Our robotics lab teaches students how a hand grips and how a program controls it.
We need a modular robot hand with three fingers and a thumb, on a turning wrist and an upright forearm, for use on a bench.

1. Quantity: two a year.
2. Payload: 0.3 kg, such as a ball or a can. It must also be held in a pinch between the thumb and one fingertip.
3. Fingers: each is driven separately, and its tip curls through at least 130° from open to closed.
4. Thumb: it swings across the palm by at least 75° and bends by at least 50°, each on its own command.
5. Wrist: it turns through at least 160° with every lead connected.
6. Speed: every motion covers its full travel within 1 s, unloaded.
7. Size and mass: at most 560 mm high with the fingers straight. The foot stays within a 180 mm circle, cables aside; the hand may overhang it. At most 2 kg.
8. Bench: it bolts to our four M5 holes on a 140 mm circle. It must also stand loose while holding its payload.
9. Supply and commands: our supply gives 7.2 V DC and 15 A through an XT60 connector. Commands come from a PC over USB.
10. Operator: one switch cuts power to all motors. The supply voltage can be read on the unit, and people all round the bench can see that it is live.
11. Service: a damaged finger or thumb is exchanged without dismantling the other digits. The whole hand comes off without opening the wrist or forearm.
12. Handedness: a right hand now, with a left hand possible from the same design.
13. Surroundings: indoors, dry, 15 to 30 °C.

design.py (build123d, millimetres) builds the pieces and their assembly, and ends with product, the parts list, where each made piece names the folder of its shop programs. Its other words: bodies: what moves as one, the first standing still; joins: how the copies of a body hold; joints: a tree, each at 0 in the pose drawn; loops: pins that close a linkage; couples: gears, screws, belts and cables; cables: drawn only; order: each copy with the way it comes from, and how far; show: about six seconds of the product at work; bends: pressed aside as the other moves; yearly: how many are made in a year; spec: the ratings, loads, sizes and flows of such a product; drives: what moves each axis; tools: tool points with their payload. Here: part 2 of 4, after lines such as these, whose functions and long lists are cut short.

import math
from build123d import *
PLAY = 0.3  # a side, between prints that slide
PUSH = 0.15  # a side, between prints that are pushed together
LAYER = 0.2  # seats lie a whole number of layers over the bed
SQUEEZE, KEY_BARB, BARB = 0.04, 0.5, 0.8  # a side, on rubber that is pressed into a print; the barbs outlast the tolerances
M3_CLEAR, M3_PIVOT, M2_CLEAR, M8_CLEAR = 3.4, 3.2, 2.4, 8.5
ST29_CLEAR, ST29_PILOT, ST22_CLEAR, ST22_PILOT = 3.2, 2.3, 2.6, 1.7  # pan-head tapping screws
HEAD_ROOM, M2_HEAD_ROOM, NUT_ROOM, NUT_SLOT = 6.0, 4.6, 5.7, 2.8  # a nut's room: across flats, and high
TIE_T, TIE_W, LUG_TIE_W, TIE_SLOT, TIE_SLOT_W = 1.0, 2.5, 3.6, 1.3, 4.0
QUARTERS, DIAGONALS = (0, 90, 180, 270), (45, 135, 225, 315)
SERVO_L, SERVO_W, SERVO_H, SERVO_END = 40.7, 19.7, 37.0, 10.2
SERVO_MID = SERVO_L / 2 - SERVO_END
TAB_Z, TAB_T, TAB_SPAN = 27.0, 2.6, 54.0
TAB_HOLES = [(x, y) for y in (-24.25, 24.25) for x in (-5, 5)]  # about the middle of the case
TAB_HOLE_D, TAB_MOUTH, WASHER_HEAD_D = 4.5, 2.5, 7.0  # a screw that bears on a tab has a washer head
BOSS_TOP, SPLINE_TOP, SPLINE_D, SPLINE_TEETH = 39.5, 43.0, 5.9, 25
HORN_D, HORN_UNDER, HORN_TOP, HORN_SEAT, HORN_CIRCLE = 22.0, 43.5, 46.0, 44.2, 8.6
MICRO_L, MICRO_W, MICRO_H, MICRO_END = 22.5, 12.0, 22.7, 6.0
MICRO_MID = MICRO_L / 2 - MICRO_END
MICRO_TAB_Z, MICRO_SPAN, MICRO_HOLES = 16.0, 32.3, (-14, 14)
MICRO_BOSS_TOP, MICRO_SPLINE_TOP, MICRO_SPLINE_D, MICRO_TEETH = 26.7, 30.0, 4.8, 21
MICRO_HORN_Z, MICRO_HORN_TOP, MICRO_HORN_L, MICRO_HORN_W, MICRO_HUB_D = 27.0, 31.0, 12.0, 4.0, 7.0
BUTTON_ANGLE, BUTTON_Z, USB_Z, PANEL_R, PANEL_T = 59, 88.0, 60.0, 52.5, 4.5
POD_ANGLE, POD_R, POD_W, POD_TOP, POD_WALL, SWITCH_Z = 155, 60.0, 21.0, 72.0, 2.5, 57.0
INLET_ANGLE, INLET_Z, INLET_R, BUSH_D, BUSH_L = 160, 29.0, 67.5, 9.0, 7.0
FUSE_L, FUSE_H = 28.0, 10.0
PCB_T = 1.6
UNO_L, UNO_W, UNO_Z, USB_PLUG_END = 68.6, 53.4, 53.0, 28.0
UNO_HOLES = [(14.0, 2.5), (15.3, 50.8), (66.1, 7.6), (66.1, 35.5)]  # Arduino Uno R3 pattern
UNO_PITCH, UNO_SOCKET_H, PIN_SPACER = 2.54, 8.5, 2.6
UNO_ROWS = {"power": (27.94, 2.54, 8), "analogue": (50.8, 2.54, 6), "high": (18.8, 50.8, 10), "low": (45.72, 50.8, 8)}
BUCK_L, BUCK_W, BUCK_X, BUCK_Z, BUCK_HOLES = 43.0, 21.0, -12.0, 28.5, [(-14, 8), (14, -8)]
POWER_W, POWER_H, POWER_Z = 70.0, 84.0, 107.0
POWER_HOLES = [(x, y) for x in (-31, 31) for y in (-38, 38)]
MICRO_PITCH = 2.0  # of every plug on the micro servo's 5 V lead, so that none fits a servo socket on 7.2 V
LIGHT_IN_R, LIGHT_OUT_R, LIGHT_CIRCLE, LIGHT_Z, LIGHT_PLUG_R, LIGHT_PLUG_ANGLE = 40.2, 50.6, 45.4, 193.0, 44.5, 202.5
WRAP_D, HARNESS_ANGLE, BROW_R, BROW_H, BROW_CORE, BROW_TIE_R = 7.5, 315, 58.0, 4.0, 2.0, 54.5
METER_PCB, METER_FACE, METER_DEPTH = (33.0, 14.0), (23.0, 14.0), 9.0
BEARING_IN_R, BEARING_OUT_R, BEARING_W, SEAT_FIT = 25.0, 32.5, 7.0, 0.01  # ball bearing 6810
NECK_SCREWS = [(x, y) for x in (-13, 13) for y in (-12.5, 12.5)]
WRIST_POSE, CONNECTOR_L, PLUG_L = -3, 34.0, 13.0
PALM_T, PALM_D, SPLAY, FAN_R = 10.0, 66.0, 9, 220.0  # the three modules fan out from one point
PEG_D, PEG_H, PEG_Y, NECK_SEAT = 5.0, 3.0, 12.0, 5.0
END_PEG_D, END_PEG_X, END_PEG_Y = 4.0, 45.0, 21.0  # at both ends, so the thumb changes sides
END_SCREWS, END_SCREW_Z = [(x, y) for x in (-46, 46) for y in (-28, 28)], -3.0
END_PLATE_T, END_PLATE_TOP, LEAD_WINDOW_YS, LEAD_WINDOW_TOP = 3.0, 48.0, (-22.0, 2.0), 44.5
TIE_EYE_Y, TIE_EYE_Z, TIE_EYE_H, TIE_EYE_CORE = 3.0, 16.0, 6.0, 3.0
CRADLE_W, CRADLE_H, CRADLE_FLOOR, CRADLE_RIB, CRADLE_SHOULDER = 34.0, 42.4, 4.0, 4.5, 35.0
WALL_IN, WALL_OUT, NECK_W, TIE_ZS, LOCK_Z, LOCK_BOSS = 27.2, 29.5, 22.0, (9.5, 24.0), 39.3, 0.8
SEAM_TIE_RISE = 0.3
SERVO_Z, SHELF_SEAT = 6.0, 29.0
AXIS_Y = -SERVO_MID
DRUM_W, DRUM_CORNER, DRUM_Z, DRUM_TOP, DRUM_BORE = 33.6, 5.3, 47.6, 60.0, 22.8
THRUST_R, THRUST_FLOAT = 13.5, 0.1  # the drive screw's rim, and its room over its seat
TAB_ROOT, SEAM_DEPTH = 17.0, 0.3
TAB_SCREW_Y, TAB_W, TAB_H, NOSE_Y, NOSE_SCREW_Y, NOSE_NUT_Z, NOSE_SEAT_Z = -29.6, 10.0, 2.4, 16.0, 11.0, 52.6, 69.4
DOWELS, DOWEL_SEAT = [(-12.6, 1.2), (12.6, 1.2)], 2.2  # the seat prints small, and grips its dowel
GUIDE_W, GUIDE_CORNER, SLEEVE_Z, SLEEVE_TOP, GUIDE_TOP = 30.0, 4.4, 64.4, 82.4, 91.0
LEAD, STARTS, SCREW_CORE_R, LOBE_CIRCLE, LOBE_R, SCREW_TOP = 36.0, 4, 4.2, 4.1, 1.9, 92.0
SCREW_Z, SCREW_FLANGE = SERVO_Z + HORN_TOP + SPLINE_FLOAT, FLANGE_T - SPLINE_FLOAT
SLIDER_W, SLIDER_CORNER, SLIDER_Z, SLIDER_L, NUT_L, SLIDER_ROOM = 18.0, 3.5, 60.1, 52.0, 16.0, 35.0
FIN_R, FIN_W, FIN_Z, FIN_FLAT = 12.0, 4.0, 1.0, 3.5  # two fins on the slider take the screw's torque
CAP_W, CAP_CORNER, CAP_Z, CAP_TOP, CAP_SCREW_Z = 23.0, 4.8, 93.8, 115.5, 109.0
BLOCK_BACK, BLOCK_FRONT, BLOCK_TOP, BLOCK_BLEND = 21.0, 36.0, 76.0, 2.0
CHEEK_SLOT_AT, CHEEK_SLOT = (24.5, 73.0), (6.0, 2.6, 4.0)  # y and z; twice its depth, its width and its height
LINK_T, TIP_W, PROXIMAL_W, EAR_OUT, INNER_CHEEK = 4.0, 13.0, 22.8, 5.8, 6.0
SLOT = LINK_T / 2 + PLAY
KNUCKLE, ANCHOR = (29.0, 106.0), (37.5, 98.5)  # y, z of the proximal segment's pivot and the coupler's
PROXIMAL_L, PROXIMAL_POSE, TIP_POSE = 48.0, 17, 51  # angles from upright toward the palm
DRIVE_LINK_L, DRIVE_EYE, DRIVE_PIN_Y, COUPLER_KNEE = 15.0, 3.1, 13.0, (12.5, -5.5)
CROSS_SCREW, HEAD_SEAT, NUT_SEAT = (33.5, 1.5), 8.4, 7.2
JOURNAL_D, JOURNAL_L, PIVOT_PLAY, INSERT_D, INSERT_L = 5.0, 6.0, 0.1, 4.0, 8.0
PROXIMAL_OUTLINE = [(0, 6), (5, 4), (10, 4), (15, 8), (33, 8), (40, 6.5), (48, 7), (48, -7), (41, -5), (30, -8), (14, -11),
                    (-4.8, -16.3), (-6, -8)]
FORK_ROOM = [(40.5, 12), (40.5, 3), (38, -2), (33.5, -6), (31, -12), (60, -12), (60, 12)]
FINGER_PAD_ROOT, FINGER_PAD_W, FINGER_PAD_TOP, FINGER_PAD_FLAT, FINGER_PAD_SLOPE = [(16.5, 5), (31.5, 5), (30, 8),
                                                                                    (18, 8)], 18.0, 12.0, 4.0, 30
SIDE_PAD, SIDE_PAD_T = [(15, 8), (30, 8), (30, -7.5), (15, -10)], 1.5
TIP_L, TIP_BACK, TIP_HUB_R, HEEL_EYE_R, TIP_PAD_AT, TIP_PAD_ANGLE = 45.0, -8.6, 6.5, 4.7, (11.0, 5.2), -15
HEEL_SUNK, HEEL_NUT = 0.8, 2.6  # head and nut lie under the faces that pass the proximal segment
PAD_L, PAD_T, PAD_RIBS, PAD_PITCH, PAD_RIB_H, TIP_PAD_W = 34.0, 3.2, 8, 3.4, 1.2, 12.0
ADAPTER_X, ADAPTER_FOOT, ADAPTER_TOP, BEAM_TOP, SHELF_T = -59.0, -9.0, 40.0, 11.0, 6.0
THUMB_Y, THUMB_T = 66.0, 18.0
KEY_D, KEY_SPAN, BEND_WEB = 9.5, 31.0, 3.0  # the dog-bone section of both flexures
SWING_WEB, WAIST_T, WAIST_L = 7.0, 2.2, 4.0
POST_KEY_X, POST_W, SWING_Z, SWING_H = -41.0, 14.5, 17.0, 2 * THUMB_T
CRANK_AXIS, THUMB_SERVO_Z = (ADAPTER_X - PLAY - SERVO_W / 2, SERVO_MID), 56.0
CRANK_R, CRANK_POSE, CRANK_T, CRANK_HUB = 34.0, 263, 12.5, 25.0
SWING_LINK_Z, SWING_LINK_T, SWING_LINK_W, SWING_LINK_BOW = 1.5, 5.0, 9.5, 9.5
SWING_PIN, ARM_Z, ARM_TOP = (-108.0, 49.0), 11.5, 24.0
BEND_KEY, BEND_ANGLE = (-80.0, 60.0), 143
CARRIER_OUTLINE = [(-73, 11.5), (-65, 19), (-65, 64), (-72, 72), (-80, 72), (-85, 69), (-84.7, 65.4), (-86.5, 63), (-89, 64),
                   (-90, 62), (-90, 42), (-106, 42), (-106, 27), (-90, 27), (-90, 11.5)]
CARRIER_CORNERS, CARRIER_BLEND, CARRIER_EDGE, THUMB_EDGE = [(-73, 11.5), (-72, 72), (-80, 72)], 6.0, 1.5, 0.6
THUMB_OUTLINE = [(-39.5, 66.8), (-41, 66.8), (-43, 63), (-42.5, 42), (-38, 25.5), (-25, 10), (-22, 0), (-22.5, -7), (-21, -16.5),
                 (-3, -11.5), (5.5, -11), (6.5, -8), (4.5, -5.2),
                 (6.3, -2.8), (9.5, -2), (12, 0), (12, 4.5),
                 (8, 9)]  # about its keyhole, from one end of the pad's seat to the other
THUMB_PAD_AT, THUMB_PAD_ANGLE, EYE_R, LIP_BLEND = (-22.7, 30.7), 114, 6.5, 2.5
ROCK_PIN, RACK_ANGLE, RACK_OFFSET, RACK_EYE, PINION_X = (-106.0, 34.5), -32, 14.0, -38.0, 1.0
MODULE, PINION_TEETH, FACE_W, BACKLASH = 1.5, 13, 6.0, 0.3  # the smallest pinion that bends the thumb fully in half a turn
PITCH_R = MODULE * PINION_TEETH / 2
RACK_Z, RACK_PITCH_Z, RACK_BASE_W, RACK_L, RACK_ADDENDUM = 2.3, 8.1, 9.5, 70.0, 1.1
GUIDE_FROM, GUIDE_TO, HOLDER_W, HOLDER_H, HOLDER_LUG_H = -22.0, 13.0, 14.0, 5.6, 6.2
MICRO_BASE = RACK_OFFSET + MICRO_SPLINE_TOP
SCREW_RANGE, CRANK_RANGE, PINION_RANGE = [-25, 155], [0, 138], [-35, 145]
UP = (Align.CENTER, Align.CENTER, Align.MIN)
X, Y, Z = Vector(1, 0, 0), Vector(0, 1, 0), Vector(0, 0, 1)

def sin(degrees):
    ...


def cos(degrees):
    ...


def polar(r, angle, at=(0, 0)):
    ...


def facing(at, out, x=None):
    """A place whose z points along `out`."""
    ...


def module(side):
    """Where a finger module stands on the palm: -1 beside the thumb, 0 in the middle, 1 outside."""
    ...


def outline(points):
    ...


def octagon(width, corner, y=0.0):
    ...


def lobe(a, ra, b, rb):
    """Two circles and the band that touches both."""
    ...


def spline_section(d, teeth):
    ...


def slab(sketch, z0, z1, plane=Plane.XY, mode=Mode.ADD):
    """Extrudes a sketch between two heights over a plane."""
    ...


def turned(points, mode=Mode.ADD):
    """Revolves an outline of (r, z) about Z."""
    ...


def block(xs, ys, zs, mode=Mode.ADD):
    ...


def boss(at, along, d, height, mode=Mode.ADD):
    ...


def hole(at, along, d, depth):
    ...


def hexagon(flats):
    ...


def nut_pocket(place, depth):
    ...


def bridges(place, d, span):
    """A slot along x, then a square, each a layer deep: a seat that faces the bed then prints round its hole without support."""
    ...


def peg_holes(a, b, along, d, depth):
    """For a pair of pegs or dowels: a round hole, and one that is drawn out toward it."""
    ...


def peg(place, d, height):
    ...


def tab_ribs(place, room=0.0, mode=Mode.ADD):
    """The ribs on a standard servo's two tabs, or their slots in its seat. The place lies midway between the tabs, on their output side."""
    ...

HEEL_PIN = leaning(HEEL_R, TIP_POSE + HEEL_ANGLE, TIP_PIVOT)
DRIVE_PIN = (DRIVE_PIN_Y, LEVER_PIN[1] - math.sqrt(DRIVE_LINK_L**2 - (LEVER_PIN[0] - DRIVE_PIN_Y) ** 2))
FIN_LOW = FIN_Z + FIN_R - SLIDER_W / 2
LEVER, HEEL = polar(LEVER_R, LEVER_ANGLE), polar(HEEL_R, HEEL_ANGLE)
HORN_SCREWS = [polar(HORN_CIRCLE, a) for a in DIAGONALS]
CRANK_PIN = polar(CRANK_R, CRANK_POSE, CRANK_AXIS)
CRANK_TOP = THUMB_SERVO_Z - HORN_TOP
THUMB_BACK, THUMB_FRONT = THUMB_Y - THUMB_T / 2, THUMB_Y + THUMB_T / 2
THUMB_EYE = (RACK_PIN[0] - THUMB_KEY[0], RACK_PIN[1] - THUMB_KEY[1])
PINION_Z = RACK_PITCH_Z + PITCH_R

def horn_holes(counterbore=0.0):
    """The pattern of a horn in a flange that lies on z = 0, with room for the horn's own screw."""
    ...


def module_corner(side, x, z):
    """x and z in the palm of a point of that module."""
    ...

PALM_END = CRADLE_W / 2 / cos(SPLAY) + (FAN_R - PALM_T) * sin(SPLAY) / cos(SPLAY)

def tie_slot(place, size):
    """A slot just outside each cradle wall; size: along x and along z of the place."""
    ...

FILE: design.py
def make_palm_base():
    half = [(PALM_END, 0), module_corner(1, CRADLE_W / 2, 0), (FAN_R * sin(SPLAY / 2) / cos(SPLAY / 2), PALM_T)]
    with BuildPart() as p:
        slab(outline(half + [(-x, z) for x, z in reversed(half)]), -PALM_D / 2, PALM_D / 2, Plane.XZ)
        for side in (-1, 0, 1):
            for y in (-PEG_Y, PEG_Y):
                peg(module(side) * Pos(0, y, 0), PEG_D, PEG_H)
            tie_slot(module(side), (TIE_SLOT_W, 3 * PALM_T))
        for at in NECK_SCREWS:
            hole((*at, 0), Z, ST29_CLEAR, PALM_T)
            hole((*at, NECK_SEAT), Z, HEAD_ROOM, PALM_T)
        for x in (-END_PEG_X, END_PEG_X):
            peg_holes((x, -END_PEG_Y, 0), (x, END_PEG_Y, 0), Z, END_PEG_D, PEG_H + 0.4)
        for at in END_SCREWS:
            hole((*at, 0), Z, ST22_PILOT, PALM_T)
    return p.part


def make_end_plate():
    x0, x1 = CRADLE_W / 2, CRADLE_W / 2 + END_PLATE_T
    with BuildPart() as p:
        slab(outline([(-PALM_D / 2, -4), (PALM_D / 2, -4), (PALM_D / 2, CRADLE_SHOULDER - 2), (-PALM_D / 2, CRADLE_SHOULDER - 2)]),
             x0, x1, Plane.YZ)
        slab(outline([(-WALL_IN, CRADLE_SHOULDER - 2), (WALL_IN, CRADLE_SHOULDER - 2), (12, END_PLATE_TOP), (-24, END_PLATE_TOP)]),
             x0, x1, Plane.YZ)
        block((x0, x1), LEAD_WINDOW_YS, (CRADLE_SHOULDER - 2, LEAD_WINDOW_TOP), Mode.SUBTRACT)  # the hand's leads leave here
        crest = x1 + TIE_EYE_H
        slab(outline([(x1, TIE_EYE_Z - 13), (crest, TIE_EYE_Z - 4), (crest, TIE_EYE_Z + 4), (x1, TIE_EYE_Z + 11)]), -WRAP_D / 2,
             WRAP_D / 2, Plane.XZ.offset(-TIE_EYE_Y))
        with Locations((crest - TIE_EYE_CORE - TIE_SLOT / 2, TIE_EYE_Y, TIE_EYE_Z)):
            Box(TIE_SLOT, WRAP_D, TIE_SLOT_W, mode=Mode.SUBTRACT)
        for z in TIE_ZS:
            tie_slot(Pos(x0, 0, z), (3 * END_PLATE_T, TIE_SLOT_W))
    return p.part


def make_seam_wedge():
    """Fills the gap between the ribs of two cradles, so that the ties draw them up solid."""
    half = [((FAN_R + z) * sin(SPLAY / 2) / cos(SPLAY / 2) - CRADLE_W / 2 / cos(SPLAY / 2), z) for z in (CRADLE_FLOOR, CRADLE_SHOULDER)]
    with BuildPart() as p:
        slab(outline(half + [(-x, z) for x, z in reversed(half)]), WALL_IN, PALM_D / 2, Plane.XZ)
        for z in TIE_ZS:
            tie_slot(Pos(0, 0, z + SEAM_TIE_RISE), (CRADLE_W, TIE_SLOT_W))
    return p.part


# ================================================================ finger module
def make_finger_cradle(locked=False):
    w, rib = CRADLE_W / 2, CRADLE_W / 2 - CRADLE_RIB
    half = [(w, 0), (w, CRADLE_SHOULDER), (rib, CRADLE_SHOULDER + 3), (NECK_W / 2, CRADLE_H)]
    shelf = SERVO_Z + TAB_Z
    with BuildPart() as p:
        slab(outline(half + [(-x, z) for x, z in reversed(half)]), -PALM_D / 2, PALM_D / 2, Plane.XZ)
        block((-w, w), (-WALL_IN, WALL_IN), (CRADLE_FLOOR, CRADLE_H), Mode.SUBTRACT)
        for s in (-1, 1):
            block((-rib, rib), (s * WALL_OUT, s * PALM_D), (CRADLE_FLOOR, CRADLE_H), Mode.SUBTRACT)
            for z in TIE_ZS:  # the two grooves across each wall
                slab(outline([(s * WALL_OUT, z - 0.7), (s * (WALL_OUT - 0.6), z), (s * WALL_OUT, z + 0.7)]), -rib, rib, Plane.YZ,
                     Mode.SUBTRACT)
            edge = s * (SERVO_L / 2 + PLAY)
            slab(outline([(s * WALL_IN, shelf - 15), (edge, shelf - 8), (edge, shelf), (s * WALL_IN, shelf)]), -NECK_W / 2,
                 NECK_W / 2, Plane.YZ)
        for x, y in TAB_HOLES:
            hole((x, y, 0), Z, 5.8, SHELF_SEAT)
            block((x - 2.9, x + 2.9), (y, y * 0.8), (CRADLE_FLOOR, SHELF_SEAT), Mode.SUBTRACT)
            hole((x, y, SHELF_SEAT), Z, ST29_CLEAR, shelf)
            bridges(Pos(x, y, SHELF_SEAT), ST29_CLEAR, 5.8)
        peg_holes((0, -PEG_Y, 0), (0, PEG_Y, 0), Z, PEG_D, CRADLE_FLOOR)
        tie_slot(Pos(0, 0, 0), (TIE_SLOT_W, 2 * CRADLE_FLOOR))
        for x in (-w + CRADLE_RIB / 2, w - CRADLE_RIB / 2):
            for z in TIE_ZS:
                tie_slot(Pos(x, 0, z), (CRADLE_RIB, TIE_SLOT_W))
        if locked:
            with Locations(facing((0, -WALL_OUT, LOCK_Z), -Y)):
                Cone(2.1 + LOCK_BOSS, 2.1, LOCK_BOSS, align=UP)
            hole((0, -WALL_IN, LOCK_Z), -Y, ST22_CLEAR, 4)
    return p.part


def make_middle_cradle():
    return make_finger_cradle(locked=True)


def screw_tab():
    """Its flanks blend into the drum's back."""
    face, root = TAB_SCREW_Y - 3, AXIS_Y - DRUM_W / 2 + 1
    with BuildSketch() as s:
        add(outline([(-TAB_W / 2, face), (TAB_W / 2, face), (TAB_ROOT / 2, root), (-TAB_ROOT / 2, root)]))
        fillet(s.vertices().group_by(Axis.Y)[0], 2)
    return s.sketch


def make_horn_housing():
    foot, deck, end = SERVO_Z + TAB_Z + TAB_T, SERVO_Z + SERVO_H + 0.2, TAB_SPAN / 2
    gap = SERVO_L / 2 + PLAY
    with BuildPart() as p:
        slab(outline([(-end, foot), (-gap, foot), (-gap, deck), (gap, deck), (gap, foot), (end, foot), (end, DRUM_Z),
                      (NOSE_Y, DRUM_TOP), (-end, DRUM_TOP)]), -NECK_W / 2, NECK_W / 2, Plane.YZ)
        slab(octagon(DRUM_W, DRUM_CORNER, AXIS_Y), DRUM_Z, DRUM_TOP)
        slab(screw_tab(), DRUM_Z, DRUM_TOP)
        hole((0, AXIS_Y, foot), Z, DRUM_BORE, DRUM_TOP)
        seat, rise = SCREW_Z - THRUST_FLOAT, THRUST_R + PUSH - HORN_D / 2  # the cone takes the screw's thrust
        with Locations((0, AXIS_Y, seat)):
            Cone(HORN_D / 2, THRUST_R + PUSH, rise, align=UP, mode=Mode.SUBTRACT)
        hole((0, AXIS_Y, seat + rise), Z, 2 * (THRUST_R + PUSH), DRUM_TOP)
        block((-NECK_W / 2, NECK_W / 2), (AXIS_Y - 7, AXIS_Y + 7), (deck, DRUM_Z), Mode.SUBTRACT)
        for x, y in TAB_HOLES:
            hole((x, y, foot), Z, ST29_PILOT, 11)
        tab_ribs(Pos(0, 0, foot), PLAY, Mode.SUBTRACT)
        hole((0, -end, LOCK_Z), Y, ST22_PILOT + 0.1, end - gap)  # a lying hole prints small
        hole((0, TAB_SCREW_Y, DRUM_TOP), -Z, ST22_PILOT, 9)
        hole((0, NOSE_SCREW_Y, DRUM_TOP), -Z, M3_CLEAR, 12)
        bridges(facing((0, NOSE_SCREW_Y, NOSE_NUT_Z - NUT_SLOT), -Z, X), M3_CLEAR, NUT_ROOM)
        block((-NUT_ROOM / 2, NUT_ROOM / 2), (NOSE_SCREW_Y - 3.3, end), (NOSE_NUT_Z - NUT_SLOT, NOSE_NUT_Z), Mode.SUBTRACT)
        for at in DOWELS:
            hole((*at, DRUM_TOP), -Z, DOWEL_SEAT, 3.2)
    return p.part


def thread_section(room):
    with BuildSketch() as s:
        Circle(SCREW_CORE_R + room)
        with PolarLocations(LOBE_CIRCLE, STARTS):
            Circle(LOBE_R + room)
    return s.face()


def thread(room, z, length, turn=0.0):
    """The right-handed four-start helix, from z upward."""
    return Solid.extrude_linear_with_rotation(Pos(0, 0, z) * Rot(0, 0, turn) * thread_section(room), (0, 0, z), (0, 0, length),
                                              360 * length / LEAD)


def make_drive_screw():
    """Its rim turns in the horn housing: on a cone when the finger closes, under the slider housing when it opens.
    Rim, thread and the slider's fins and flats run in silicone grease.."""
    rim, well = DRUM_TOP - PLAY - SCREW_Z, DRUM_BORE / 2
    with BuildPart() as p:
        add(thread(0, SCREW_FLANGE, SCREW_TOP - SCREW_Z - SCREW_FLANGE))
        turned([(0, 0), (HORN_D / 2, 0), (THRUST_R, THRUST_R - HORN_D / 2), (THRUST_R, rim), (well, rim), (well, SCREW_FLANGE),
                (0, SCREW_FLANGE)])
        with Locations((0, 0, SCREW_FLANGE)), PolarLocations(THRUST_R, len(QUARTERS)):  # grease ways
            Box(6, 1.5, rim, align=UP, mode=Mode.SUBTRACT)
        for at in HORN_SCREWS:
            hole((*at, 0), Z, M2_CLEAR, SCREW_FLANGE)
    return p.part


def fins(room, low, high):
    """Both fins from behind, or their grooves: they stand out fully between two heights, and slope back at 45 degrees."""
    root, tip, run = SLIDER_W / 2 + room, FIN_R + room, FIN_R - SLIDER_W / 2
    half = [(root, low - run), (tip, low), (tip, high), (root, high + run)]
    return outline(half + [(-x, z) for x, z in reversed(half)])


def make_slider():
    """The nut; its flats guide it, and its fins keep it from turning. Only a strip under the cap shows."""
    room = LOBE_CIRCLE + LOBE_R + 0.5
    with BuildPart() as p:
        slab(octagon(SLIDER_W, SLIDER_CORNER), 0, SLIDER_L)
        chamfer(p.faces().sort_by(Axis.Z)[-1].edges(), 0.6)
        slab(fins(0, FIN_LOW, FIN_LOW + FIN_FLAT), -FIN_W / 2, FIN_W / 2, Plane.XZ)
        turned([(0, NUT_L), (room, NUT_L), (room, SLIDER_ROOM), (0, SLIDER_ROOM + room)], Mode.SUBTRACT)
        add(thread(PLAY, -1, NUT_L + 2, 360 * (SLIDER_Z - 1 - SCREW_Z - SCREW_FLANGE) / LEAD), mode=Mode.SUBTRACT)
        hole((0, SLIDER_W / 2, CAP_SCREW_Z - SLIDER_Z), -Y, ST29_PILOT, 12)
    return p.part


def make_slider_housing():
    with BuildPart() as p:
        with BuildSketch(Plane.XY.offset(SLEEVE_TOP)):
            add(octagon(GUIDE_W, GUIDE_CORNER, AXIS_Y))
        with BuildSketch(Plane.XY.offset(GUIDE_TOP)):
            add(octagon(CAP_W, CAP_CORNER, AXIS_Y))
        loft()
        slab(octagon(GUIDE_W, GUIDE_CORNER, AXIS_Y), SLEEVE_Z, SLEEVE_TOP)
        slab(octagon(DRUM_W, DRUM_CORNER, AXIS_Y), DRUM_TOP, SLEEVE_Z)
        block((-NECK_W / 2, NECK_W / 2), (0, NOSE_Y), (DRUM_TOP, SLEEVE_Z))
        slab(screw_tab(), DRUM_TOP, DRUM_TOP + TAB_H)
        with BuildSketch() as seam:  # the line round the band
            add(octagon(DRUM_W, DRUM_CORNER, AXIS_Y))
            add(octagon(DRUM_W - 2 * SEAM_DEPTH, DRUM_CORNER, AXIS_Y), mode=Mode.SUBTRACT)
            with Locations((0, NOSE_Y / 2)):
                Rectangle(NECK_W, NOSE_Y, mode=Mode.SUBTRACT)
        slab(seam.sketch, DRUM_TOP + TAB_H, DRUM_TOP + TAB_H + 2 * LAYER, mode=Mode.SUBTRACT)
        slab(octagon(SLIDER_W + 2 * PLAY, SLIDER_CORNER, AXIS_Y), DRUM_TOP, GUIDE_TOP, mode=Mode.SUBTRACT)
        top = SLIDER_Z + SCREW_RANGE[1] * LEAD / 360 + FIN_LOW + FIN_FLAT + 1
        slab(fins(PLAY, DRUM_TOP, top), -FIN_W / 2 - PLAY, FIN_W / 2 + PLAY, Plane.XZ.offset(-AXIS_Y), Mode.SUBTRACT)
        hole((0, TAB_SCREW_Y, DRUM_TOP), Z, M2_CLEAR, TAB_H)
        hole((0, NOSE_SCREW_Y, DRUM_TOP), Z, M3_CLEAR, SLEEVE_Z - DRUM_TOP)
        peg_holes(*((*at, DRUM_TOP) for at in DOWELS), Z, 2, 3.2)
    return p.part


def make_knuckle_bracket():
    cheek, ky, kz = PROXIMAL_W / 2 + PLAY, *KNUCKLE
    with BuildPart() as p:
        slab(octagon(DRUM_W, DRUM_CORNER, AXIS_Y), SLEEVE_Z, SLEEVE_TOP)
        block((-NECK_W / 2, NECK_W / 2), (0, BLOCK_BACK), (SLEEVE_Z, BLOCK_TOP))
        slab(octagon(GUIDE_W + 2 * PUSH, GUIDE_CORNER + 0.1, AXIS_Y), SLEEVE_Z, SLEEVE_TOP, mode=Mode.SUBTRACT)
        with BuildSketch() as nose:
            add(outline([(BLOCK_BACK, SLEEVE_Z), (BLOCK_FRONT - 4, SLEEVE_Z), (BLOCK_FRONT, SLEEVE_Z + 4), (BLOCK_FRONT, BLOCK_TOP),
                         (BLOCK_BACK, BLOCK_TOP)]))
            fillet(nose.vertices().group_by(Axis.Y)[1], 3 * BLOCK_BLEND)
        slab(nose.sketch, -DRUM_W / 2, DRUM_W / 2, Plane.YZ)
        outer = outline([(BLOCK_BACK, BLOCK_TOP), (BLOCK_FRONT, BLOCK_TOP), (ky + 5, kz - 12), (ky + 5, kz), (ky - 6, kz)])
        inner = outline([(ky - 3, BLOCK_TOP), (BLOCK_FRONT, BLOCK_TOP), polar(3.9, -13, ANCHOR), polar(3.9, 162, ANCHOR)])
        for s in (-1, 1):
            slab(outer, s * cheek, s * DRUM_W / 2, Plane.YZ)
            boss((s * cheek, *KNUCKLE), s * X, 12.4, DRUM_W / 2 - cheek)
            slab(inner, s * SLOT, s * INNER_CHEEK, Plane.YZ)
            boss((s * SLOT, *ANCHOR), s * X, 7.8, INNER_CHEEK - SLOT)
            with Locations((s * DRUM_W / 2, *CHEEK_SLOT_AT)):
                Box(*CHEEK_SLOT, mode=Mode.SUBTRACT)
        for at, d in ((KNUCKLE, JOURNAL_D + PIVOT_PLAY), (ANCHOR, M3_PIVOT)):
            hole((-DRUM_W / 2, *at), X, d, DRUM_W)
        hole((0, NOSE_SCREW_Y, SLEEVE_Z), Z, M3_CLEAR, NOSE_SEAT_Z - SLEEVE_Z)
        hole((0, NOSE_SCREW_Y, NOSE_SEAT_Z), Z, HEAD_ROOM, BLOCK_TOP - NOSE_SEAT_Z)
    return p.part


def make_slider_cap():
    front = AXIS_Y + CAP_W / 2
    with BuildPart() as p:
        slab(octagon(CAP_W, CAP_CORNER, AXIS_Y), CAP_Z, CAP_TOP)
        chamfer(p.faces().sort_by(Axis.Z)[-1].edges(), 2)
        ear = outline([(front - 1, CAP_Z), (front, CAP_Z), polar(4, 232, DRIVE_PIN), polar(4, 42, DRIVE_PIN),
                       (front - 1, CAP_Z + 14)])
        for s in (-1, 1):
            slab(ear, s * SLOT, s * EAR_OUT, Plane.YZ)
            boss((s * SLOT, *DRIVE_PIN), s * X, 8, EAR_OUT - SLOT)
        slab(octagon(SLIDER_W + 2 * PUSH, SLIDER_CORNER, AXIS_Y), CAP_Z, SLIDER_Z + SLIDER_L, mode=Mode.SUBTRACT)
        hole((-EAR_OUT, *DRIVE_PIN), X, M3_PIVOT, 2 * EAR_OUT)
        hole((0, front, CAP_SCREW_Z), -Y, ST29_CLEAR, 3)
        hole((0, front, CAP_SCREW_Z), Y, HEAD_ROOM, 4)
    return p.part


def make_drive_link():
    with BuildPart() as p:
        with BuildSketch():
            add(lobe((0, 0), 4, (DRIVE_LINK_L, 0), 4))
            with Locations((0, 0), (DRIVE_LINK_L, 0)):
                Circle(DRIVE_EYE / 2, mode=Mode.SUBTRACT)
        extrude(amount=LINK_T / 2, both=True)
    return p.part


def make_coupler():
    """Crosses the proximal segment from the palm side to the fingertip's heel, bowed past the pad."""
    end = (math.dist(ANCHOR, HEEL_PIN), 0)
    with BuildPart() as p:
        with BuildSketch():
            add(lobe((0, 0), 5.5, COUPLER_KNEE, 3.3))
            add(lobe(COUPLER_KNEE, 3.3, end, 4))
            with Locations((0, 0), end):
                Circle(M3_PIVOT / 2, mode=Mode.SUBTRACT)
        extrude(amount=LINK_T / 2, both=True)
    return p.part


def knuckle_face(s):
    """The knuckle's axis on the outer face of a proximal half; z points outward."""
    return facing((0, 0, s * PROXIMAL_W / 2), s * Z)


def proximal_half(s):
    """s = 1 takes the cross screw's head, s = -1 its nut."""
    with BuildPart() as p:
        with BuildSketch() as side:
            add(outline(PROXIMAL_OUTLINE))
            add(lobe((0, 0), 6, LEVER, 5))
            with Locations((PROXIMAL_L, 0)):
                Circle(7)
        extrude(Plane.XY.offset(s * SLOT) * side.sketch, PROXIMAL_W / 2 - SLOT, dir=s * Z)
        boss((*CROSS_SCREW, 0), s * Z, 6.6, SLOT)
        slab(outline(FORK_ROOM), 0, s * (TIP_W / 2 + PLAY), mode=Mode.SUBTRACT)
        slab(outline(FINGER_PAD_ROOT), 0, s * (FINGER_PAD_W / 2 + 0.05), mode=Mode.SUBTRACT)
        for at in (LEVER, CROSS_SCREW, (PROXIMAL_L, 0)):
            hole((*at, 0), s * Z, M3_PIVOT, PROXIMAL_W)
        hole((0, 0, 0), s * Z, INSERT_D, PROXIMAL_W)
        if s > 0:
            hole((*CROSS_SCREW, HEAD_SEAT), Z, HEAD_ROOM, PROXIMAL_W)
        else:
            nut_pocket(facing((*CROSS_SCREW, -NUT_SEAT), -Z, X), PROXIMAL_W)
        bridges(facing((*CROSS_SCREW, HEAD_SEAT if s > 0 else -NUT_SEAT), -s * Z, Y), M3_PIVOT, NUT_ROOM)
    return p.part


def make_left_proximal():
    return proximal_half(1)


def make_right_proximal():
    return proximal_half(-1)


def finger_pad_section():
    a, b, c, d = FINGER_PAD_ROOT
    return outline([a, b, c, *(((c[0] + d[0] + s * FINGER_PAD_FLAT) / 2, FINGER_PAD_TOP) for s in (1, -1)), d])


def make_finger_pad():
    """A blunt pyramid, shut in between the two halves of the proximal segment."""
    foot, half = FINGER_PAD_ROOT[2][1], FINGER_PAD_W / 2
    run = (FINGER_PAD_TOP - foot) * cos(FINGER_PAD_SLOPE) / sin(FINGER_PAD_SLOPE)
    with BuildPart() as p:
        slab(finger_pad_section(), -half, half)
        for s in (-1, 1):
            slab(outline([(foot, s * half), (FINGER_PAD_TOP, s * half), (FINGER_PAD_TOP, s * (half - run))]), 0, PROXIMAL_L,
                 Plane.YZ, Mode.SUBTRACT)
    return p.part


def make_side_pad():
    """Carries the finger pad's grip round each side of the proximal segment."""
    with BuildPart() as p:
        with BuildSketch() as side:
            add(outline(SIDE_PAD))
            fillet(side.vertices(), 1.5)
        extrude(amount=SIDE_PAD_T / 2, both=True)
    return p.part


def ribbed_pad(width):
    first = (PAD_L - PAD_PITCH * (PAD_RIBS - 1)) / 2 + 1
    with BuildPart() as p:
        with BuildSketch():
            add(outline([(0, 0), (PAD_L, 0), (PAD_L, 1.5), (PAD_L - 2.5, PAD_T), (4.5, PAD_T), (0, 1.5)]))
            with Locations([(first + k * PAD_PITCH, PAD_T) for k in range(PAD_RIBS)]):
                Circle(PAD_RIB_H)
        extrude(amount=width / 2, both=True)
    return p.part


def make_tip_pad():
    return ribbed_pad(TIP_PAD_W)


def make_thumb_pad():
    return ribbed_pad(THUMB_T)


TIP_PAD = Pos(*TIP_PAD_AT) * Rot(0, 0, TIP_PAD_ANGLE)
THUMB_PAD = Pos(*THUMB_PAD_AT) * Rot(0, 0, THUMB_PAD_ANGLE) * Rot(180, 0, 0)


def make_fingertip():
    end = polar(PAD_L + 1, TIP_PAD_ANGLE, TIP_PAD_AT)
    with BuildPart() as p:
        with BuildSketch():
            add(lobe((0, 0), TIP_HUB_R, HEEL, HEEL_EYE_R))
            add(outline([(HEEL[0] - 2, TIP_BACK), (TIP_L + 1, TIP_BACK), (TIP_L + 2.2, TIP_BACK + 1.5), (TIP_L + 1.8, end[1] - 1),
                         end, TIP_PAD_AT, (0, TIP_HUB_R), (HEEL[0] - 4.2, TIP_BACK + 2.6)]))
        extrude(amount=TIP_W / 2, both=True)
        slab(outline([(-20, TIP_BACK), (2, TIP_BACK), (-3.4, -3), (-3.4, 8), (-20, 8)]), -SLOT, SLOT, mode=Mode.SUBTRACT)
        for at in ((0, 0), HEEL):
            hole((*at, -TIP_W / 2), Z, M3_PIVOT, TIP_W)
        countersink((*HEEL, TIP_W / 2), -Z, HEEL_SUNK)
        nut_pocket(facing((*HEEL, HEEL_NUT - TIP_W / 2), -Z, X), HEEL_NUT)
    return p.part


def countersink(at, along, sunk=0.0):
    """For ISO 10642 M3, its head `sunk` under the face."""
    with Locations(facing(at, along)):
        Cone(3.35 + sunk, 1.5, 1.85 + sunk, align=UP, mode=Mode.SUBTRACT)


# ================================================================ thumb
def dog_bone(web, room=0.0):
    """The section of a flexure, from one keyhole at the origin along x."""
    with BuildSketch() as s:
        with Locations((0, 0), (KEY_SPAN, 0)):
            Circle(KEY_D / 2 + room)
        with Locations((KEY_SPAN / 2, 0)):
            Rectangle(KEY_SPAN, web + 2 * room)
    return s.sketch


def keyhole_barbs(place, flexures=1, angles=(-125, -70, 70, 125)):
    """Barbs bite into each flexure from all sides, too short to spread the keyhole."""
    for k in range(flexures):
        for a in angles:
            with Locations(place * Rot(0, 0, a) * facing((KEY_D / 2 + 0.3, 0, (k + 0.5) * THUMB_T), -X)):
                Cone(1.6, 0.6, KEY_BARB + 0.3, align=UP)


def make_swing_flexure():
    depth = (SWING_WEB - WAIST_T) / 2
    with BuildPart() as p:
        with BuildSketch():
            add(dog_bone(SWING_WEB, SQUEEZE))
            with Locations([(KEY_SPAN / 2, s * (SWING_WEB / 2 + SQUEEZE)) for s in (-1, 1)]):
                SlotCenterToCenter(WAIST_L, 2 * depth, mode=Mode.SUBTRACT)
        extrude(amount=THUMB_T)
    return p.part


def make_bend_flexure():
    with BuildPart() as p:
        extrude(dog_bone(BEND_WEB, SQUEEZE), THUMB_T)
    return p.part


SWING_FLEXURE = Pos(POST_KEY_X, THUMB_Y) * Rot(0, 0, 180)
BEND_FLEXURE = Pos(*BEND_KEY) * Rot(0, 0, BEND_ANGLE)

def make_thumb_adapter():
    """Goes on either end of the palm when printed mirrored."""
    edge, shelf = PALM_D / 2, THUMB_SERVO_Z - TAB_Z - TAB_T
    top = (-PALM_END - ADAPTER_TOP * sin(SPLAY) / cos(SPLAY), ADAPTER_TOP)
    foot_x, out = -END_PEG_X + 5, ADAPTER_X - PLAY - SERVO_W
    with BuildPart() as p:
        slab(outline([(ADAPTER_X, ADAPTER_FOOT), (foot_x - 3, ADAPTER_FOOT), (foot_x, ADAPTER_FOOT + 3), (foot_x, 0),
                      (-PALM_END, 0), top, (ADAPTER_X, ADAPTER_TOP - 1)]), -edge, edge, Plane.XZ)
        # the release bolt draws out here
        slab(outline([(-13, ADAPTER_FOOT), (13, ADAPTER_FOOT), (0, ADAPTER_FOOT + 13)]), ADAPTER_X, foot_x, Plane.YZ, Mode.SUBTRACT)
        # room for horn and crank
        slab(lobe(CRANK_AXIS, CRANK_HUB / 2 / cos(22.5) + 0.6, CRANK_PIN, 7), ADAPTER_FOOT, THUMB_SERVO_Z - HORN_UNDER + 0.6,
             mode=Mode.SUBTRACT)
        for y in (-END_PEG_Y, END_PEG_Y):
            peg(Pos(-END_PEG_X, y, 0), END_PEG_D, PEG_H)
        for at in END_SCREWS[:2]:
            hole((*at, ADAPTER_FOOT), Z, M2_HEAD_ROOM, END_SCREW_Z - ADAPTER_FOOT)
            hole((*at, END_SCREW_Z), Z, ST22_CLEAR, -END_SCREW_Z)
            bridges(Pos(*at, END_SCREW_Z), ST22_CLEAR, M2_HEAD_ROOM)
        for s in (-1, 1):
            slab(outline([(ADAPTER_X, shelf), (out, shelf), (out, shelf - SHELF_T), (ADAPTER_X - 5, shelf - SHELF_T),
                          (ADAPTER_X, shelf - SHELF_T - 5)]), s * (SERVO_L / 2 + PLAY), s * 28.5, Plane.XZ)
        for x, y in TAB_HOLES:
            hole((CRANK_AXIS[0] + x, y, shelf), -Z, ST29_PILOT, 9)
        tab_ribs(facing((CRANK_AXIS[0], 0, shelf), -Z, X), PLAY, Mode.SUBTRACT)
        x0, x1 = POST_KEY_X - POST_W / 2, POST_KEY_X + POST_W / 2
        slab(outline([(ADAPTER_X, edge - 1), (foot_x, edge - 1), (x1, THUMB_BACK + 3), (x0, THUMB_BACK + 3),
                      (ADAPTER_X, edge + 12)]), ADAPTER_FOOT, 0)
        slab(outline([(ADAPTER_X, edge - 1), (-PALM_END - 2.5, edge - 1), (-PALM_END - 2.5, edge + 2), (x1 - 4, THUMB_BACK + 3),
                      (x0, THUMB_BACK + 3), (ADAPTER_X, edge + 12)]), 0, BEAM_TOP)
        with BuildSketch(Plane.XY.offset(ADAPTER_FOOT)) as post:
            with Locations((POST_KEY_X, THUMB_Y)):
                Rectangle(POST_W, THUMB_T)
            chamfer(post.vertices(), 3)
        extrude(amount=SWING_Z + SWING_H - ADAPTER_FOOT)
        slab(outline([(THUMB_FRONT - 6, ADAPTER_FOOT), (THUMB_FRONT, ADAPTER_FOOT), (THUMB_FRONT, ADAPTER_FOOT + 7)]), x0, x1,
             Plane.YZ, Mode.SUBTRACT)
        slab(SWING_FLEXURE * dog_bone(SWING_WEB), SWING_Z, SWING_Z + SWING_H, mode=Mode.SUBTRACT)
        keyhole_barbs(SWING_FLEXURE * Pos(0, 0, SWING_Z), 2)
        for z in TIE_ZS:
            tie_slot(module(-1) * Pos(-CRADLE_W / 2 - 5, 0, z), (12, TIE_SLOT_W))
    return p.part


def make_thumb_crank():
    """z = 0 lies on the horn, and z points down."""
    hub, upper = CRANK_HUB / 2, CRANK_TOP - SWING_LINK_Z - SWING_LINK_T - PLAY
    flat = hub * sin(22.5) / cos(22.5)
    with BuildPart() as p:
        with BuildSketch():
            add(outline([(-hub, -flat), (-flat, -hub), (flat, -hub), polar(6, -78, (CRANK_R, 0)), polar(6, 78, (CRANK_R, 0)),
                         (flat, hub), (-flat, hub), (-hub, flat)]))
            with Locations((CRANK_R, 0)):
                Circle(6)
        extrude(amount=CRANK_T)
        block((CRANK_R - 15, CRANK_R + 7), (-hub, hub), (upper, upper + SWING_LINK_T + 2 * PLAY), Mode.SUBTRACT)
        horn_holes(CRANK_T)
        hole((CRANK_R, 0, 0), Z, M3_PIVOT, CRANK_T)
        countersink((CRANK_R, 0, 0), Z)
        nut_pocket(facing((CRANK_R, 0, CRANK_T - 2.2), Z, X), 3)
    return p.part


def make_swing_link():
    """From the crank's pin at the origin along x, bowed round the crank's hub."""
    length = math.dist(CRANK_PIN, SWING_PIN)
    with BuildPart() as p:
        with BuildSketch():
            with BuildLine():
                bow = SagittaArc((0, 0), (length, 0), SWING_LINK_BOW)
            SlotArc(bow, SWING_LINK_W)
            with Locations((0, 0), (length, 0)):
                Circle(5.8)
                Circle(M3_PIVOT / 2, mode=Mode.SUBTRACT)
        extrude(amount=SWING_LINK_T)
        nut_pocket(facing((length, 0, SWING_LINK_T - 1.6), -Z, X), SWING_LINK_T)
    return p.part


def make_thumb_carrier():
    under = SWING_LINK_Z + SWING_LINK_T + PLAY
    (px, py), face = SWING_PIN, Plane.XZ.offset(-THUMB_FRONT)
    with BuildPart() as p:
        with BuildSketch(face) as side:
            add(outline(CARRIER_OUTLINE))
            fillet([v for v in side.vertices() if (round(v.X, 1), round(v.Y, 1)) in CARRIER_CORNERS], CARRIER_BLEND)
            with Locations(ROCK_PIN):
                Circle(7.5)
        extrude(amount=THUMB_T)
        rim = [e for f in p.faces().filter_by(Axis.Y) for e in f.edges()]
        chamfer([e for e in rim if e.center().X > BEND_KEY[0] - 2 or ROCK_PIN[1] - 8 < e.center().Z < ROCK_PIN[1] + 8], CARRIER_EDGE)
        with BuildSketch(face):
            add(BEND_FLEXURE * dog_bone(BEND_WEB))
            lip = polar(KEY_D / 2, 218, BEND_KEY)
            # one lip is eased to print without support
            add(outline([BEND_KEY, lip, polar(12, 128, lip), polar(12, BEND_ANGLE, BEND_KEY)]))
            with Locations(ROCK_PIN):
                Circle(ST29_PILOT / 2)
        extrude(amount=THUMB_T, mode=Mode.SUBTRACT)
        with BuildPart() as arm:
            slab(outline([(-84, THUMB_FRONT), (-96, THUMB_FRONT), polar(6, 150, SWING_PIN), polar(6, -60, SWING_PIN),
                          (-88, THUMB_BACK), (-84, THUMB_BACK)]), ARM_Z, ARM_TOP)
            fillet([e for e in arm.edges().filter_by(Axis.Z) if e.center().X < -90 and e.center().Y > THUMB_Y], 2 * CARRIER_BLEND)
        boss((px, py, under), Z, 12, ARM_TOP - under)
        # prints without support
        slab(outline([(px + 7, ARM_Z), (px + 7, under), (px + 2.3, under)]), -py - 7, 7 - py, Plane.XZ, Mode.SUBTRACT)
        hole((px, py, under), Z, M3_PIVOT, ARM_TOP - under)
        slab(SWING_FLEXURE * dog_bone(SWING_WEB), ARM_Z, SWING_Z + SWING_H, mode=Mode.SUBTRACT)
        roof = [polar(r, a, (KEY_SPAN, 0)) for r, a in ((KEY_D / 2, -40), (KEY_D / 2 / cos(40), 0), (KEY_D / 2, 40), (0, 0))]
        slab(SWING_FLEXURE * outline(roof), ARM_Z, SWING_Z + SWING_H, mode=Mode.SUBTRACT)
        keyhole_barbs(SWING_FLEXURE * Pos(KEY_SPAN, 0, SWING_Z) * Rot(0, 0, 180), 2)
        keyhole_barbs(face.location * BEND_FLEXURE, angles=(-140, -55, 100))  # none on the eased lip
    return p.part


def make_thumb_tip():
    """About its keyhole; z runs from its palm side to its back."""
    with BuildPart() as p:
        with BuildSketch() as side:
            add(outline([*(polar(r, THUMB_PAD_ANGLE, THUMB_PAD_AT) for r in (-3, PAD_L + 3.5)), *THUMB_OUTLINE]))
            fillet([v for v in side.vertices() if v.X > 0 and math.hypot(v.X, v.Y) > KEY_D], LIP_BLEND)
            with Locations(THUMB_EYE):
                Circle(EYE_R)
        extrude(amount=THUMB_T)
        chamfer(p.edges().filter_by(Plane.XY), THUMB_EDGE)
        slab(Rot(0, 0, BEND_ANGLE + 180) * dog_bone(BEND_WEB), 0, THUMB_T, mode=Mode.SUBTRACT)
        keyhole_barbs(Rot(0, 0, BEND_ANGLE + 180))
        boss((*THUMB_EYE, THUMB_T - THUMB_EDGE), Z, 2 * EYE_R, RACK_Z + THUMB_EDGE)
        hole((*THUMB_EYE, 0), Z, ST29_PILOT, THUMB_T + RACK_Z)
    return p.part


def rack_section(room, top):
    """Across the rack: a dovetail foot under the teeth."""
    base, face = RACK_BASE_W / 2 + room, FACE_W / 2 + room
    half = [(base, RACK_Z - room), (base, RACK_Z + 1 + room / 2), (face, RACK_Z + 1 + room / 2 + base - face), (face, top)]
    return outline(half + [(-y, z) for y, z in reversed(half)])


def make_servo_holder():
    """Rocks on the carrier, guides the rack and holds the micro servo over it."""
    wall, shelf = RACK_OFFSET + RACK_BASE_W / 2 + PLAY, MICRO_BASE - MICRO_TAB_Z - TAB_T
    middle = PINION_X - MICRO_MID
    with BuildPart() as p:
        block((GUIDE_FROM, GUIDE_TO), (RACK_OFFSET - HOLDER_W / 2, RACK_OFFSET + HOLDER_W / 2), (0, HOLDER_H))
        with BuildSketch():
            add(outline([polar(EYE_R, 170), polar(EYE_R, -45), (GUIDE_TO, RACK_OFFSET - HOLDER_W / 2 + 1),
                         (-5, RACK_OFFSET - HOLDER_W / 2 + 1)]))
            Circle(EYE_R)
        extrude(amount=HOLDER_LUG_H)
        block((middle - 17, middle + 17), (wall, shelf), (0, PINION_Z + MICRO_W / 2))
        block((middle - MICRO_L / 2 - PLAY, middle + MICRO_L / 2 + PLAY), (wall, shelf),
              (PINION_Z - MICRO_W / 2 - PLAY, PINION_Z + MICRO_W), Mode.SUBTRACT)
        slab(Pos(RACK_OFFSET, 0) * rack_section(PLAY, HOLDER_LUG_H + 1), GUIDE_FROM - 1, GUIDE_TO + 2, Plane.YZ, Mode.SUBTRACT)
        for x in MICRO_HOLES:
            hole((middle + x, shelf, PINION_Z), -Y, ST22_PILOT, shelf - wall)
        hole((0, 0, 0), Z, ST29_CLEAR, HOLDER_LUG_H)
    return p.part


def make_thumb_rack():
    """From its eye at the origin along x; 20 degree teeth."""
    pitch, slope = math.pi * MODULE, sin(20) / cos(20)
    root, top = RACK_PITCH_Z - 1.25 * MODULE, RACK_PITCH_Z + RACK_ADDENDUM
    low, high = pitch / 4 + BACKLASH / 4 - 1.25 * MODULE * slope, pitch / 4 + BACKLASH / 4 + RACK_ADDENDUM * slope
    with BuildPart() as p:
        slab(rack_section(0, top), 0, RACK_L, Plane.YZ)
        boss((0, 0, RACK_Z), Z, 2 * EYE_R, top - RACK_Z)
        for k in range(-5, 7):
            x = PINION_X - RACK_EYE + k * pitch
            slab(outline([(x - low, root), (x + low, root), (x + high, top), (x - high, top)]), -FACE_W, FACE_W, Plane.XZ,
                 Mode.SUBTRACT)
        hole((0, 0, RACK_Z), Z, ST29_CLEAR, top)
    return p.part


def micro_horn_section(room):
    with BuildSketch() as s:
        SlotOverall(MICRO_HORN_L + 2 * room, MICRO_HORN_W + 2 * room)
        Circle(MICRO_HUB_D / 2 + room)
    return s.sketch


def make_thumb_pinion():
    """In the micro servo's own heights; the horn lies in its pocket."""
    base, tip, root = PITCH_R * cos(20), PITCH_R + MODULE, PITCH_R - 1.25 * MODULE

    def half_angle(r):
        involute = lambda a: math.degrees(math.tan(a) - a)
        return math.degrees((math.pi * MODULE / 4 - BACKLASH / 4) / PITCH_R) + involute(math.radians(20)) - involute(math.acos(base / r))

    radii = [base + (tip - base) * k / 4 for k in range(5)]
    with BuildPart() as p:
        with BuildSketch(Plane.XY.offset(MICRO_HORN_Z)):
            with BuildLine():
                for k in range(PINION_TEETH):
                    a, step, foot = 180 + k * 360 / PINION_TEETH, 360 / PINION_TEETH, half_angle(base)
                    for s in (-1, 1):
                        Line(polar(root, a + s * foot), polar(base, a + s * foot))
                        Spline([polar(r, a + s * half_angle(r)) for r in radii])
                    ThreePointArc(polar(tip, a - half_angle(tip)), polar(tip, a), polar(tip, a + half_angle(tip)))
                    ThreePointArc(polar(root, a + foot), polar(root, a + step / 2), polar(root, a + step - foot))
            make_face()
            Circle(M2_CLEAR / 2, mode=Mode.SUBTRACT)
        extrude(amount=FACE_W, dir=Z)
        slab(micro_horn_section(0.1), MICRO_HORN_Z, MICRO_HORN_TOP, mode=Mode.SUBTRACT)
    return p.part


# ================================================================ circuit boards
def make_power_board():
    with BuildPart() as p:
        with BuildSketch():
            Rectangle(POWER_W, POWER_H)
            with Locations(POWER_HOLES):
                Circle(ST29_CLEAR / 2, mode=Mode.SUBTRACT)
        extrude(amount=PCB_T)
    return p.part


def make_light_board():
    with BuildPart() as p:
        with BuildSketch():
            Circle(LIGHT_OUT_R)
            Circle(LIGHT_IN_R, mode=Mode.SUBTRACT)
            with PolarLocations(LIGHT_CIRCLE, 4, start_angle=DIAGONALS[0]):
                Circle(ST29_CLEAR / 2, mode=Mode.SUBTRACT)
        extrude(amount=PCB_T)
    return p.part


# ================================================================ bought parts, modelled simply
def case_seams(width, length, middle, heights):
    """The lines where the three shells of a servo's case meet."""
    with BuildSketch() as seam:
        with Locations((0, middle)):
            Rectangle(width + 1, length + 1)
            RectangleRounded(width - 0.6, length - 0.6, 0.9, mode=Mode.SUBTRACT)
    for z in heights:
        slab(seam.sketch, z, z + 0.4, mode=Mode.SUBTRACT)


def make_servo_case():
    """The output's axis is Z, and the case's underside z = 0."""
    with BuildPart() as p:
        with BuildSketch():
            with Locations((0, SERVO_MID)):
                RectangleRounded(SERVO_W, SERVO_L, 1.2)
        extrude(amount=SERVO_H)
        with BuildSketch(Plane.XY.offset(TAB_Z)):
            with Locations((0, SERVO_MID)):
                RectangleRounded(SERVO_W - 1, TAB_SPAN, 1.5)
            with Locations([(x, y + SERVO_MID) for x, y in TAB_HOLES]):
                Circle(TAB_HOLE_D / 2, mode=Mode.SUBTRACT)
            with Locations([(x, math.copysign(TAB_SPAN / 2, y) + SERVO_MID) for x, y in TAB_HOLES]):
                Rectangle(TAB_MOUTH, TAB_HOLE_D, mode=Mode.SUBTRACT)
        extrude(amount=TAB_T)
        tab_ribs(Pos(0, SERVO_MID, TAB_Z + TAB_T))
        boss((0, 0, SERVO_H), Z, 13, BOSS_TOP - SERVO_H)
        hole((0, 0, BOSS_TOP), -Z, 6.1, 8)
        case_seams(SERVO_W, SERVO_L, SERVO_MID, (7, TAB_Z - 2))
        with Locations((0, SERVO_MID)), GridLocations(SERVO_W - 5, SERVO_L - 5, 2, 2):  # the heads of the four case screws
            Cylinder(2, 1, align=UP, mode=Mode.SUBTRACT)
            Cylinder(1.6, 1, align=UP)
            for size in ((2, 0.5), (0.5, 2)):
                Box(*size, 0.6, align=UP, mode=Mode.SUBTRACT)
    return p.part


def servo_output(d, teeth, shoulder, top, thread_d):
    with BuildPart() as p:
        boss((0, 0, shoulder - 7.9), Z, d + 0.1, 7.9)
        slab(spline_section(d, teeth), shoulder, top)
        hole((0, 0, top), -Z, thread_d, 6)
    return p.part


def make_servo_output():
    return servo_output(SPLINE_D, SPLINE_TEETH, BOSS_TOP, SPLINE_TOP, 3)


def make_servo_horn():
    with BuildPart() as p:
        turned([(1.6, SPLINE_TOP), (1.6, HORN_SEAT), (3.1, HORN_SEAT), (3.1, HORN_TOP), (HORN_D / 2, HORN_TOP),
                (HORN_D / 2, HORN_UNDER), (4.5, HORN_UNDER), (4.5, BOSS_TOP + 0.5), (1.6, BOSS_TOP + 0.5)])
        slab(spline_section(SPLINE_D + 0.04, SPLINE_TEETH), BOSS_TOP, SPLINE_TOP, mode=Mode.SUBTRACT)
        for at in HORN_SCREWS:
            hole((*at, HORN_TOP), -Z, 2, HORN_TOP - HORN_UNDER)
    return p.part


def make_micro_case():
    with BuildPart() as p:
        with BuildSketch():
            with Locations((0, MICRO_MID)):
                RectangleRounded(MICRO_W, MICRO_L, 0.8)
        extrude(amount=MICRO_H)
        with BuildSketch(Plane.XY.offset(MICRO_TAB_Z)):
            with Locations((0, MICRO_MID)):
                Rectangle(MICRO_W, MICRO_SPAN)
            with Locations([(0, MICRO_MID + y) for y in MICRO_HOLES]):
                Circle(1.15, mode=Mode.SUBTRACT)
        extrude(amount=TAB_T)
        for y, d in ((0, MICRO_W - 0.4), (6, 5.5)):
            boss((0, y, MICRO_H), Z, d, MICRO_BOSS_TOP - MICRO_H)
        hole((0, 0, MICRO_BOSS_TOP), -Z, 5, 8)
        case_seams(MICRO_W, MICRO_L, MICRO_MID, (5.5, MICRO_TAB_Z - 2))
    return p.part


def make_micro_output():
    return servo_output(MICRO_SPLINE_D, MICRO_TEETH, MICRO_BOSS_TOP, MICRO_SPLINE_TOP, 2)


def make_micro_horn():
    with BuildPart() as p:
        boss((0, 0, MICRO_HORN_Z), Z, MICRO_HUB_D, MICRO_HORN_TOP - MICRO_HORN_Z)
        slab(micro_horn_section(0), MICRO_HORN_TOP - 1.5, MICRO_HORN_TOP)
        slab(spline_section(MICRO_SPLINE_D + 0.04, MICRO_TEETH), MICRO_HORN_Z, MICRO_SPLINE_TOP, mode=Mode.SUBTRACT)
        hole((0, 0, MICRO_HORN_Z), Z, 2.2, 5)
    return p.part


def make_bearing_inner():
    with BuildPart() as p:
        turned([(BEARING_IN_R, 0), (27.6, 0), (27.6, BEARING_W), (BEARING_IN_R, BEARING_W)])
    return p.part


def make_bearing_outer():
    """With its balls and seals."""
    with BuildPart() as p:
        turned([(27.65, 0.4), (30, 0.4), (30, 0), (BEARING_OUT_R, 0), (BEARING_OUT_R, BEARING_W), (30, BEARING_W),
                (30, BEARING_W - 0.4), (27.65, BEARING_W - 0.4)])
    return p.part


def make_controller():
    with BuildPart() as p:
        block((0, UNO_L), (0, UNO_W), (0, PCB_T))
        for xs, ys, height in (((-6.3, 9.7), (32.1, 44.1), 11), ((-1.8, 10.5), (3.1, 12.1), 11), ((28, 63), (12, 21), 6)):
            block(xs, ys, (PCB_T, PCB_T + height))  # USB socket, jack, processor
        for x, y, pins in UNO_ROWS.values():
            top, half = PCB_T + UNO_SOCKET_H, UNO_PITCH / 2
            block((x - half, x + (pins - 1) * UNO_PITCH + half), (y - half, y + half), (PCB_T, top))
            with Locations([(x + k * UNO_PITCH, y, top - 7) for k in range(pins)]):
                Box(1, 1, 7, align=UP, mode=Mode.SUBTRACT)
        block((-6.3, 2.7), (33.9, 42.3), (PCB_T + 1.6, PCB_T + 9.4), Mode.SUBTRACT)  # USB type B
        hole((-1.8, 7.6, PCB_T + 6.5), X, 6.3, 9)
        for at in UNO_HOLES:
            hole((*at, 0), Z, 3.2, PCB_T)
    return p.part


def make_usb_plug():
    """Type B, in the controller's own sizes."""
    with BuildPart() as p:
        block((-6.3, 2.7), (33.88, 42.32), (PCB_T + 1.58, PCB_T + 9.42))
        block((-USB_PLUG_END, -6.3), (32.1, 44.1), (PCB_T, PCB_T + 11))
    return p.part


def loose_plug(length, width, height, nose):
    """Lies on the floor along x, from the end of its cable; nose: length, width, height."""
    with BuildPart() as p:
        block((0, length), (-width / 2, width / 2), (0, height))
        chamfer(p.edges().filter_by(Axis.X), 1.5)
        with Locations((length + nose[0] / 2, 0, height / 2)):
            Box(*nose)
    return p.part


def make_fuse_holder():
    """Lies on the floor along x, with its cap to one side."""
    with BuildPart() as p:
        block((0, FUSE_L), (-5, 5), (0, FUSE_H))
        chamfer(p.edges().filter_by(Axis.X), 1.5)
        block((5, FUSE_L - 5), (-24, 0), (0, FUSE_H))
    return p.part


def lead_connector(width, pitch):
    """A servo plug, on top, in its keyed socket; along z."""
    with BuildPart() as p:
        for z, size in ((0, (4.5, 3.5)), (4, (width, 5.5)), (CONNECTOR_L - 4, (width, 5.5)), (CONNECTOR_L, (4.5, 3.5))):
            with BuildSketch(Plane.XY.offset(z)):
                RectangleRounded(*size, 1.4)
        loft(ruled=True)
        case_seams(width, 5.5, 0, [CONNECTOR_L - PLUG_L])
        with Locations((0, -2.75, CONNECTOR_L - PLUG_L + 3)), GridLocations(pitch, 0, 3, 1):  # the contacts' windows
            Box(1.3, 1.6, 2.5, mode=Mode.SUBTRACT)
    return p.part


def make_lead_connector():
    return lead_connector(8, UNO_PITCH)


def make_micro_lead_connector():
    return lead_connector(7, MICRO_PITCH)


def make_converter():
    with BuildPart() as p:
        Box(BUCK_L, BUCK_W, PCB_T, align=UP)
        for x in (-17, 17):
            boss((x, 0, PCB_T), Z, 8, 11)
        for xs, ys, height in (((-1, 11), (-3, 9), 7), ((-12, -3), (-9, 1), 4.5), ((-11, -2), (4, 8.5), 10)):
            block(xs, ys, (PCB_T, PCB_T + height))  # coil, regulator, trimmer
        for at in BUCK_HOLES:
            hole((*at, 0), Z, 3.2, PCB_T)
    return p.part


def make_voltmeter():
    with BuildPart() as p:
        Box(*METER_PCB, PCB_T, align=UP)
        Box(*METER_FACE, METER_DEPTH, align=UP)
        with Locations((0, 0, METER_DEPTH)), GridLocations(7, 0, 3, 1):  # the display's three sets of seven segments
            with GridLocations(0, 4.2, 1, 3):
                Box(3.2, 0.8, 0.4, mode=Mode.SUBTRACT)
            with GridLocations(4.4, 4.2, 2, 2):
                Box(0.8, 3.2, 0.4, mode=Mode.SUBTRACT)
    return p.part


def make_toggle_switch():
    """The panel's outer face is z = 0."""
    with BuildPart() as p:
        block((-6.5, 6.5), (-8.5, 8.5), (-POD_WALL - 14, -POD_WALL))
        for y in (-5, 5):
            block((-2.4, 2.4), (y - 0.4, y + 0.4), (-POD_WALL - 20, -POD_WALL - 14))
        boss((0, 0, -POD_WALL), Z, 10, POD_WALL + 7)
        turned([(0, 7), (1.5, 7), (2.3, 19), (1.4, 21), (0, 21)])
    return p.part


def make_button_body():
    with BuildPart() as p:
        turned([(0, -20), (7, -20), (7, -12), (8, -12), (8, 0), (10.5, 0), (10.5, 2.5), (9, 4.5), (7.1, 4.5), (7.1, 1), (0, 1)])
        for x in (-3, 3):
            block((x - 0.25, x + 0.25), (-1.4, 1.4), (-25, -20))
    return p.part


def make_button_dome():
    with BuildPart() as p:
        with BuildSketch(Plane.XZ):
            with BuildLine():
                Polyline((0, 8.5), (0, 1), (7, 1), (7, 4.5))
                TangentArc((0, 8.5), (7, 4.5), tangent=(1, 0))
            make_face()
        revolve(axis=Axis.Z)
    return p.part


def make_button_nut():
    with BuildPart() as p:
        slab(hexagon(19), 0, 3)
        hole((0, 0, 0), Z, 16, 3)
    return p.part


def cable_bush(cable, bore, split=False):
    """Grips its cable, and snaps behind the wall. A split one is laid round a cable that has its plugs on."""
    r = bore / 2
    with BuildPart() as p:
        turned([(cable / 2, -BUSH_L), (r - 0.5, -BUSH_L), (r + BARB, -PANEL_T - 0.1), (r + SQUEEZE, -PANEL_T - 0.1),
                (r + SQUEEZE, 0), (r + 1.7, 0), (r + 1.7, 2), (cable / 2 + 1, 4), (cable / 2, 4)])
        if split:
            block((-0.1, 0.1), (-bore, 0), (-BUSH_L, 4), Mode.SUBTRACT)
    return p.part


def cable_tie(span, depth, width=TIE_W):
    """Drawn tight round span x depth, its tail cut off; the head lies at the +x end."""
    with BuildPart() as p:
        with BuildSketch():
            RectangleRounded(span + 2 * TIE_T, depth + 2 * TIE_T, TIE_T)
            Rectangle(span, depth, mode=Mode.SUBTRACT)
        extrude(amount=width / 2, both=True)
        with BuildSketch():
            with Locations((span / 2 + 2.7, 1.3 - depth / 2)):
                RectangleRounded(4.4, 4.4, 0.8)
        extrude(amount=width / 2 + 1, both=True)
    return p.part
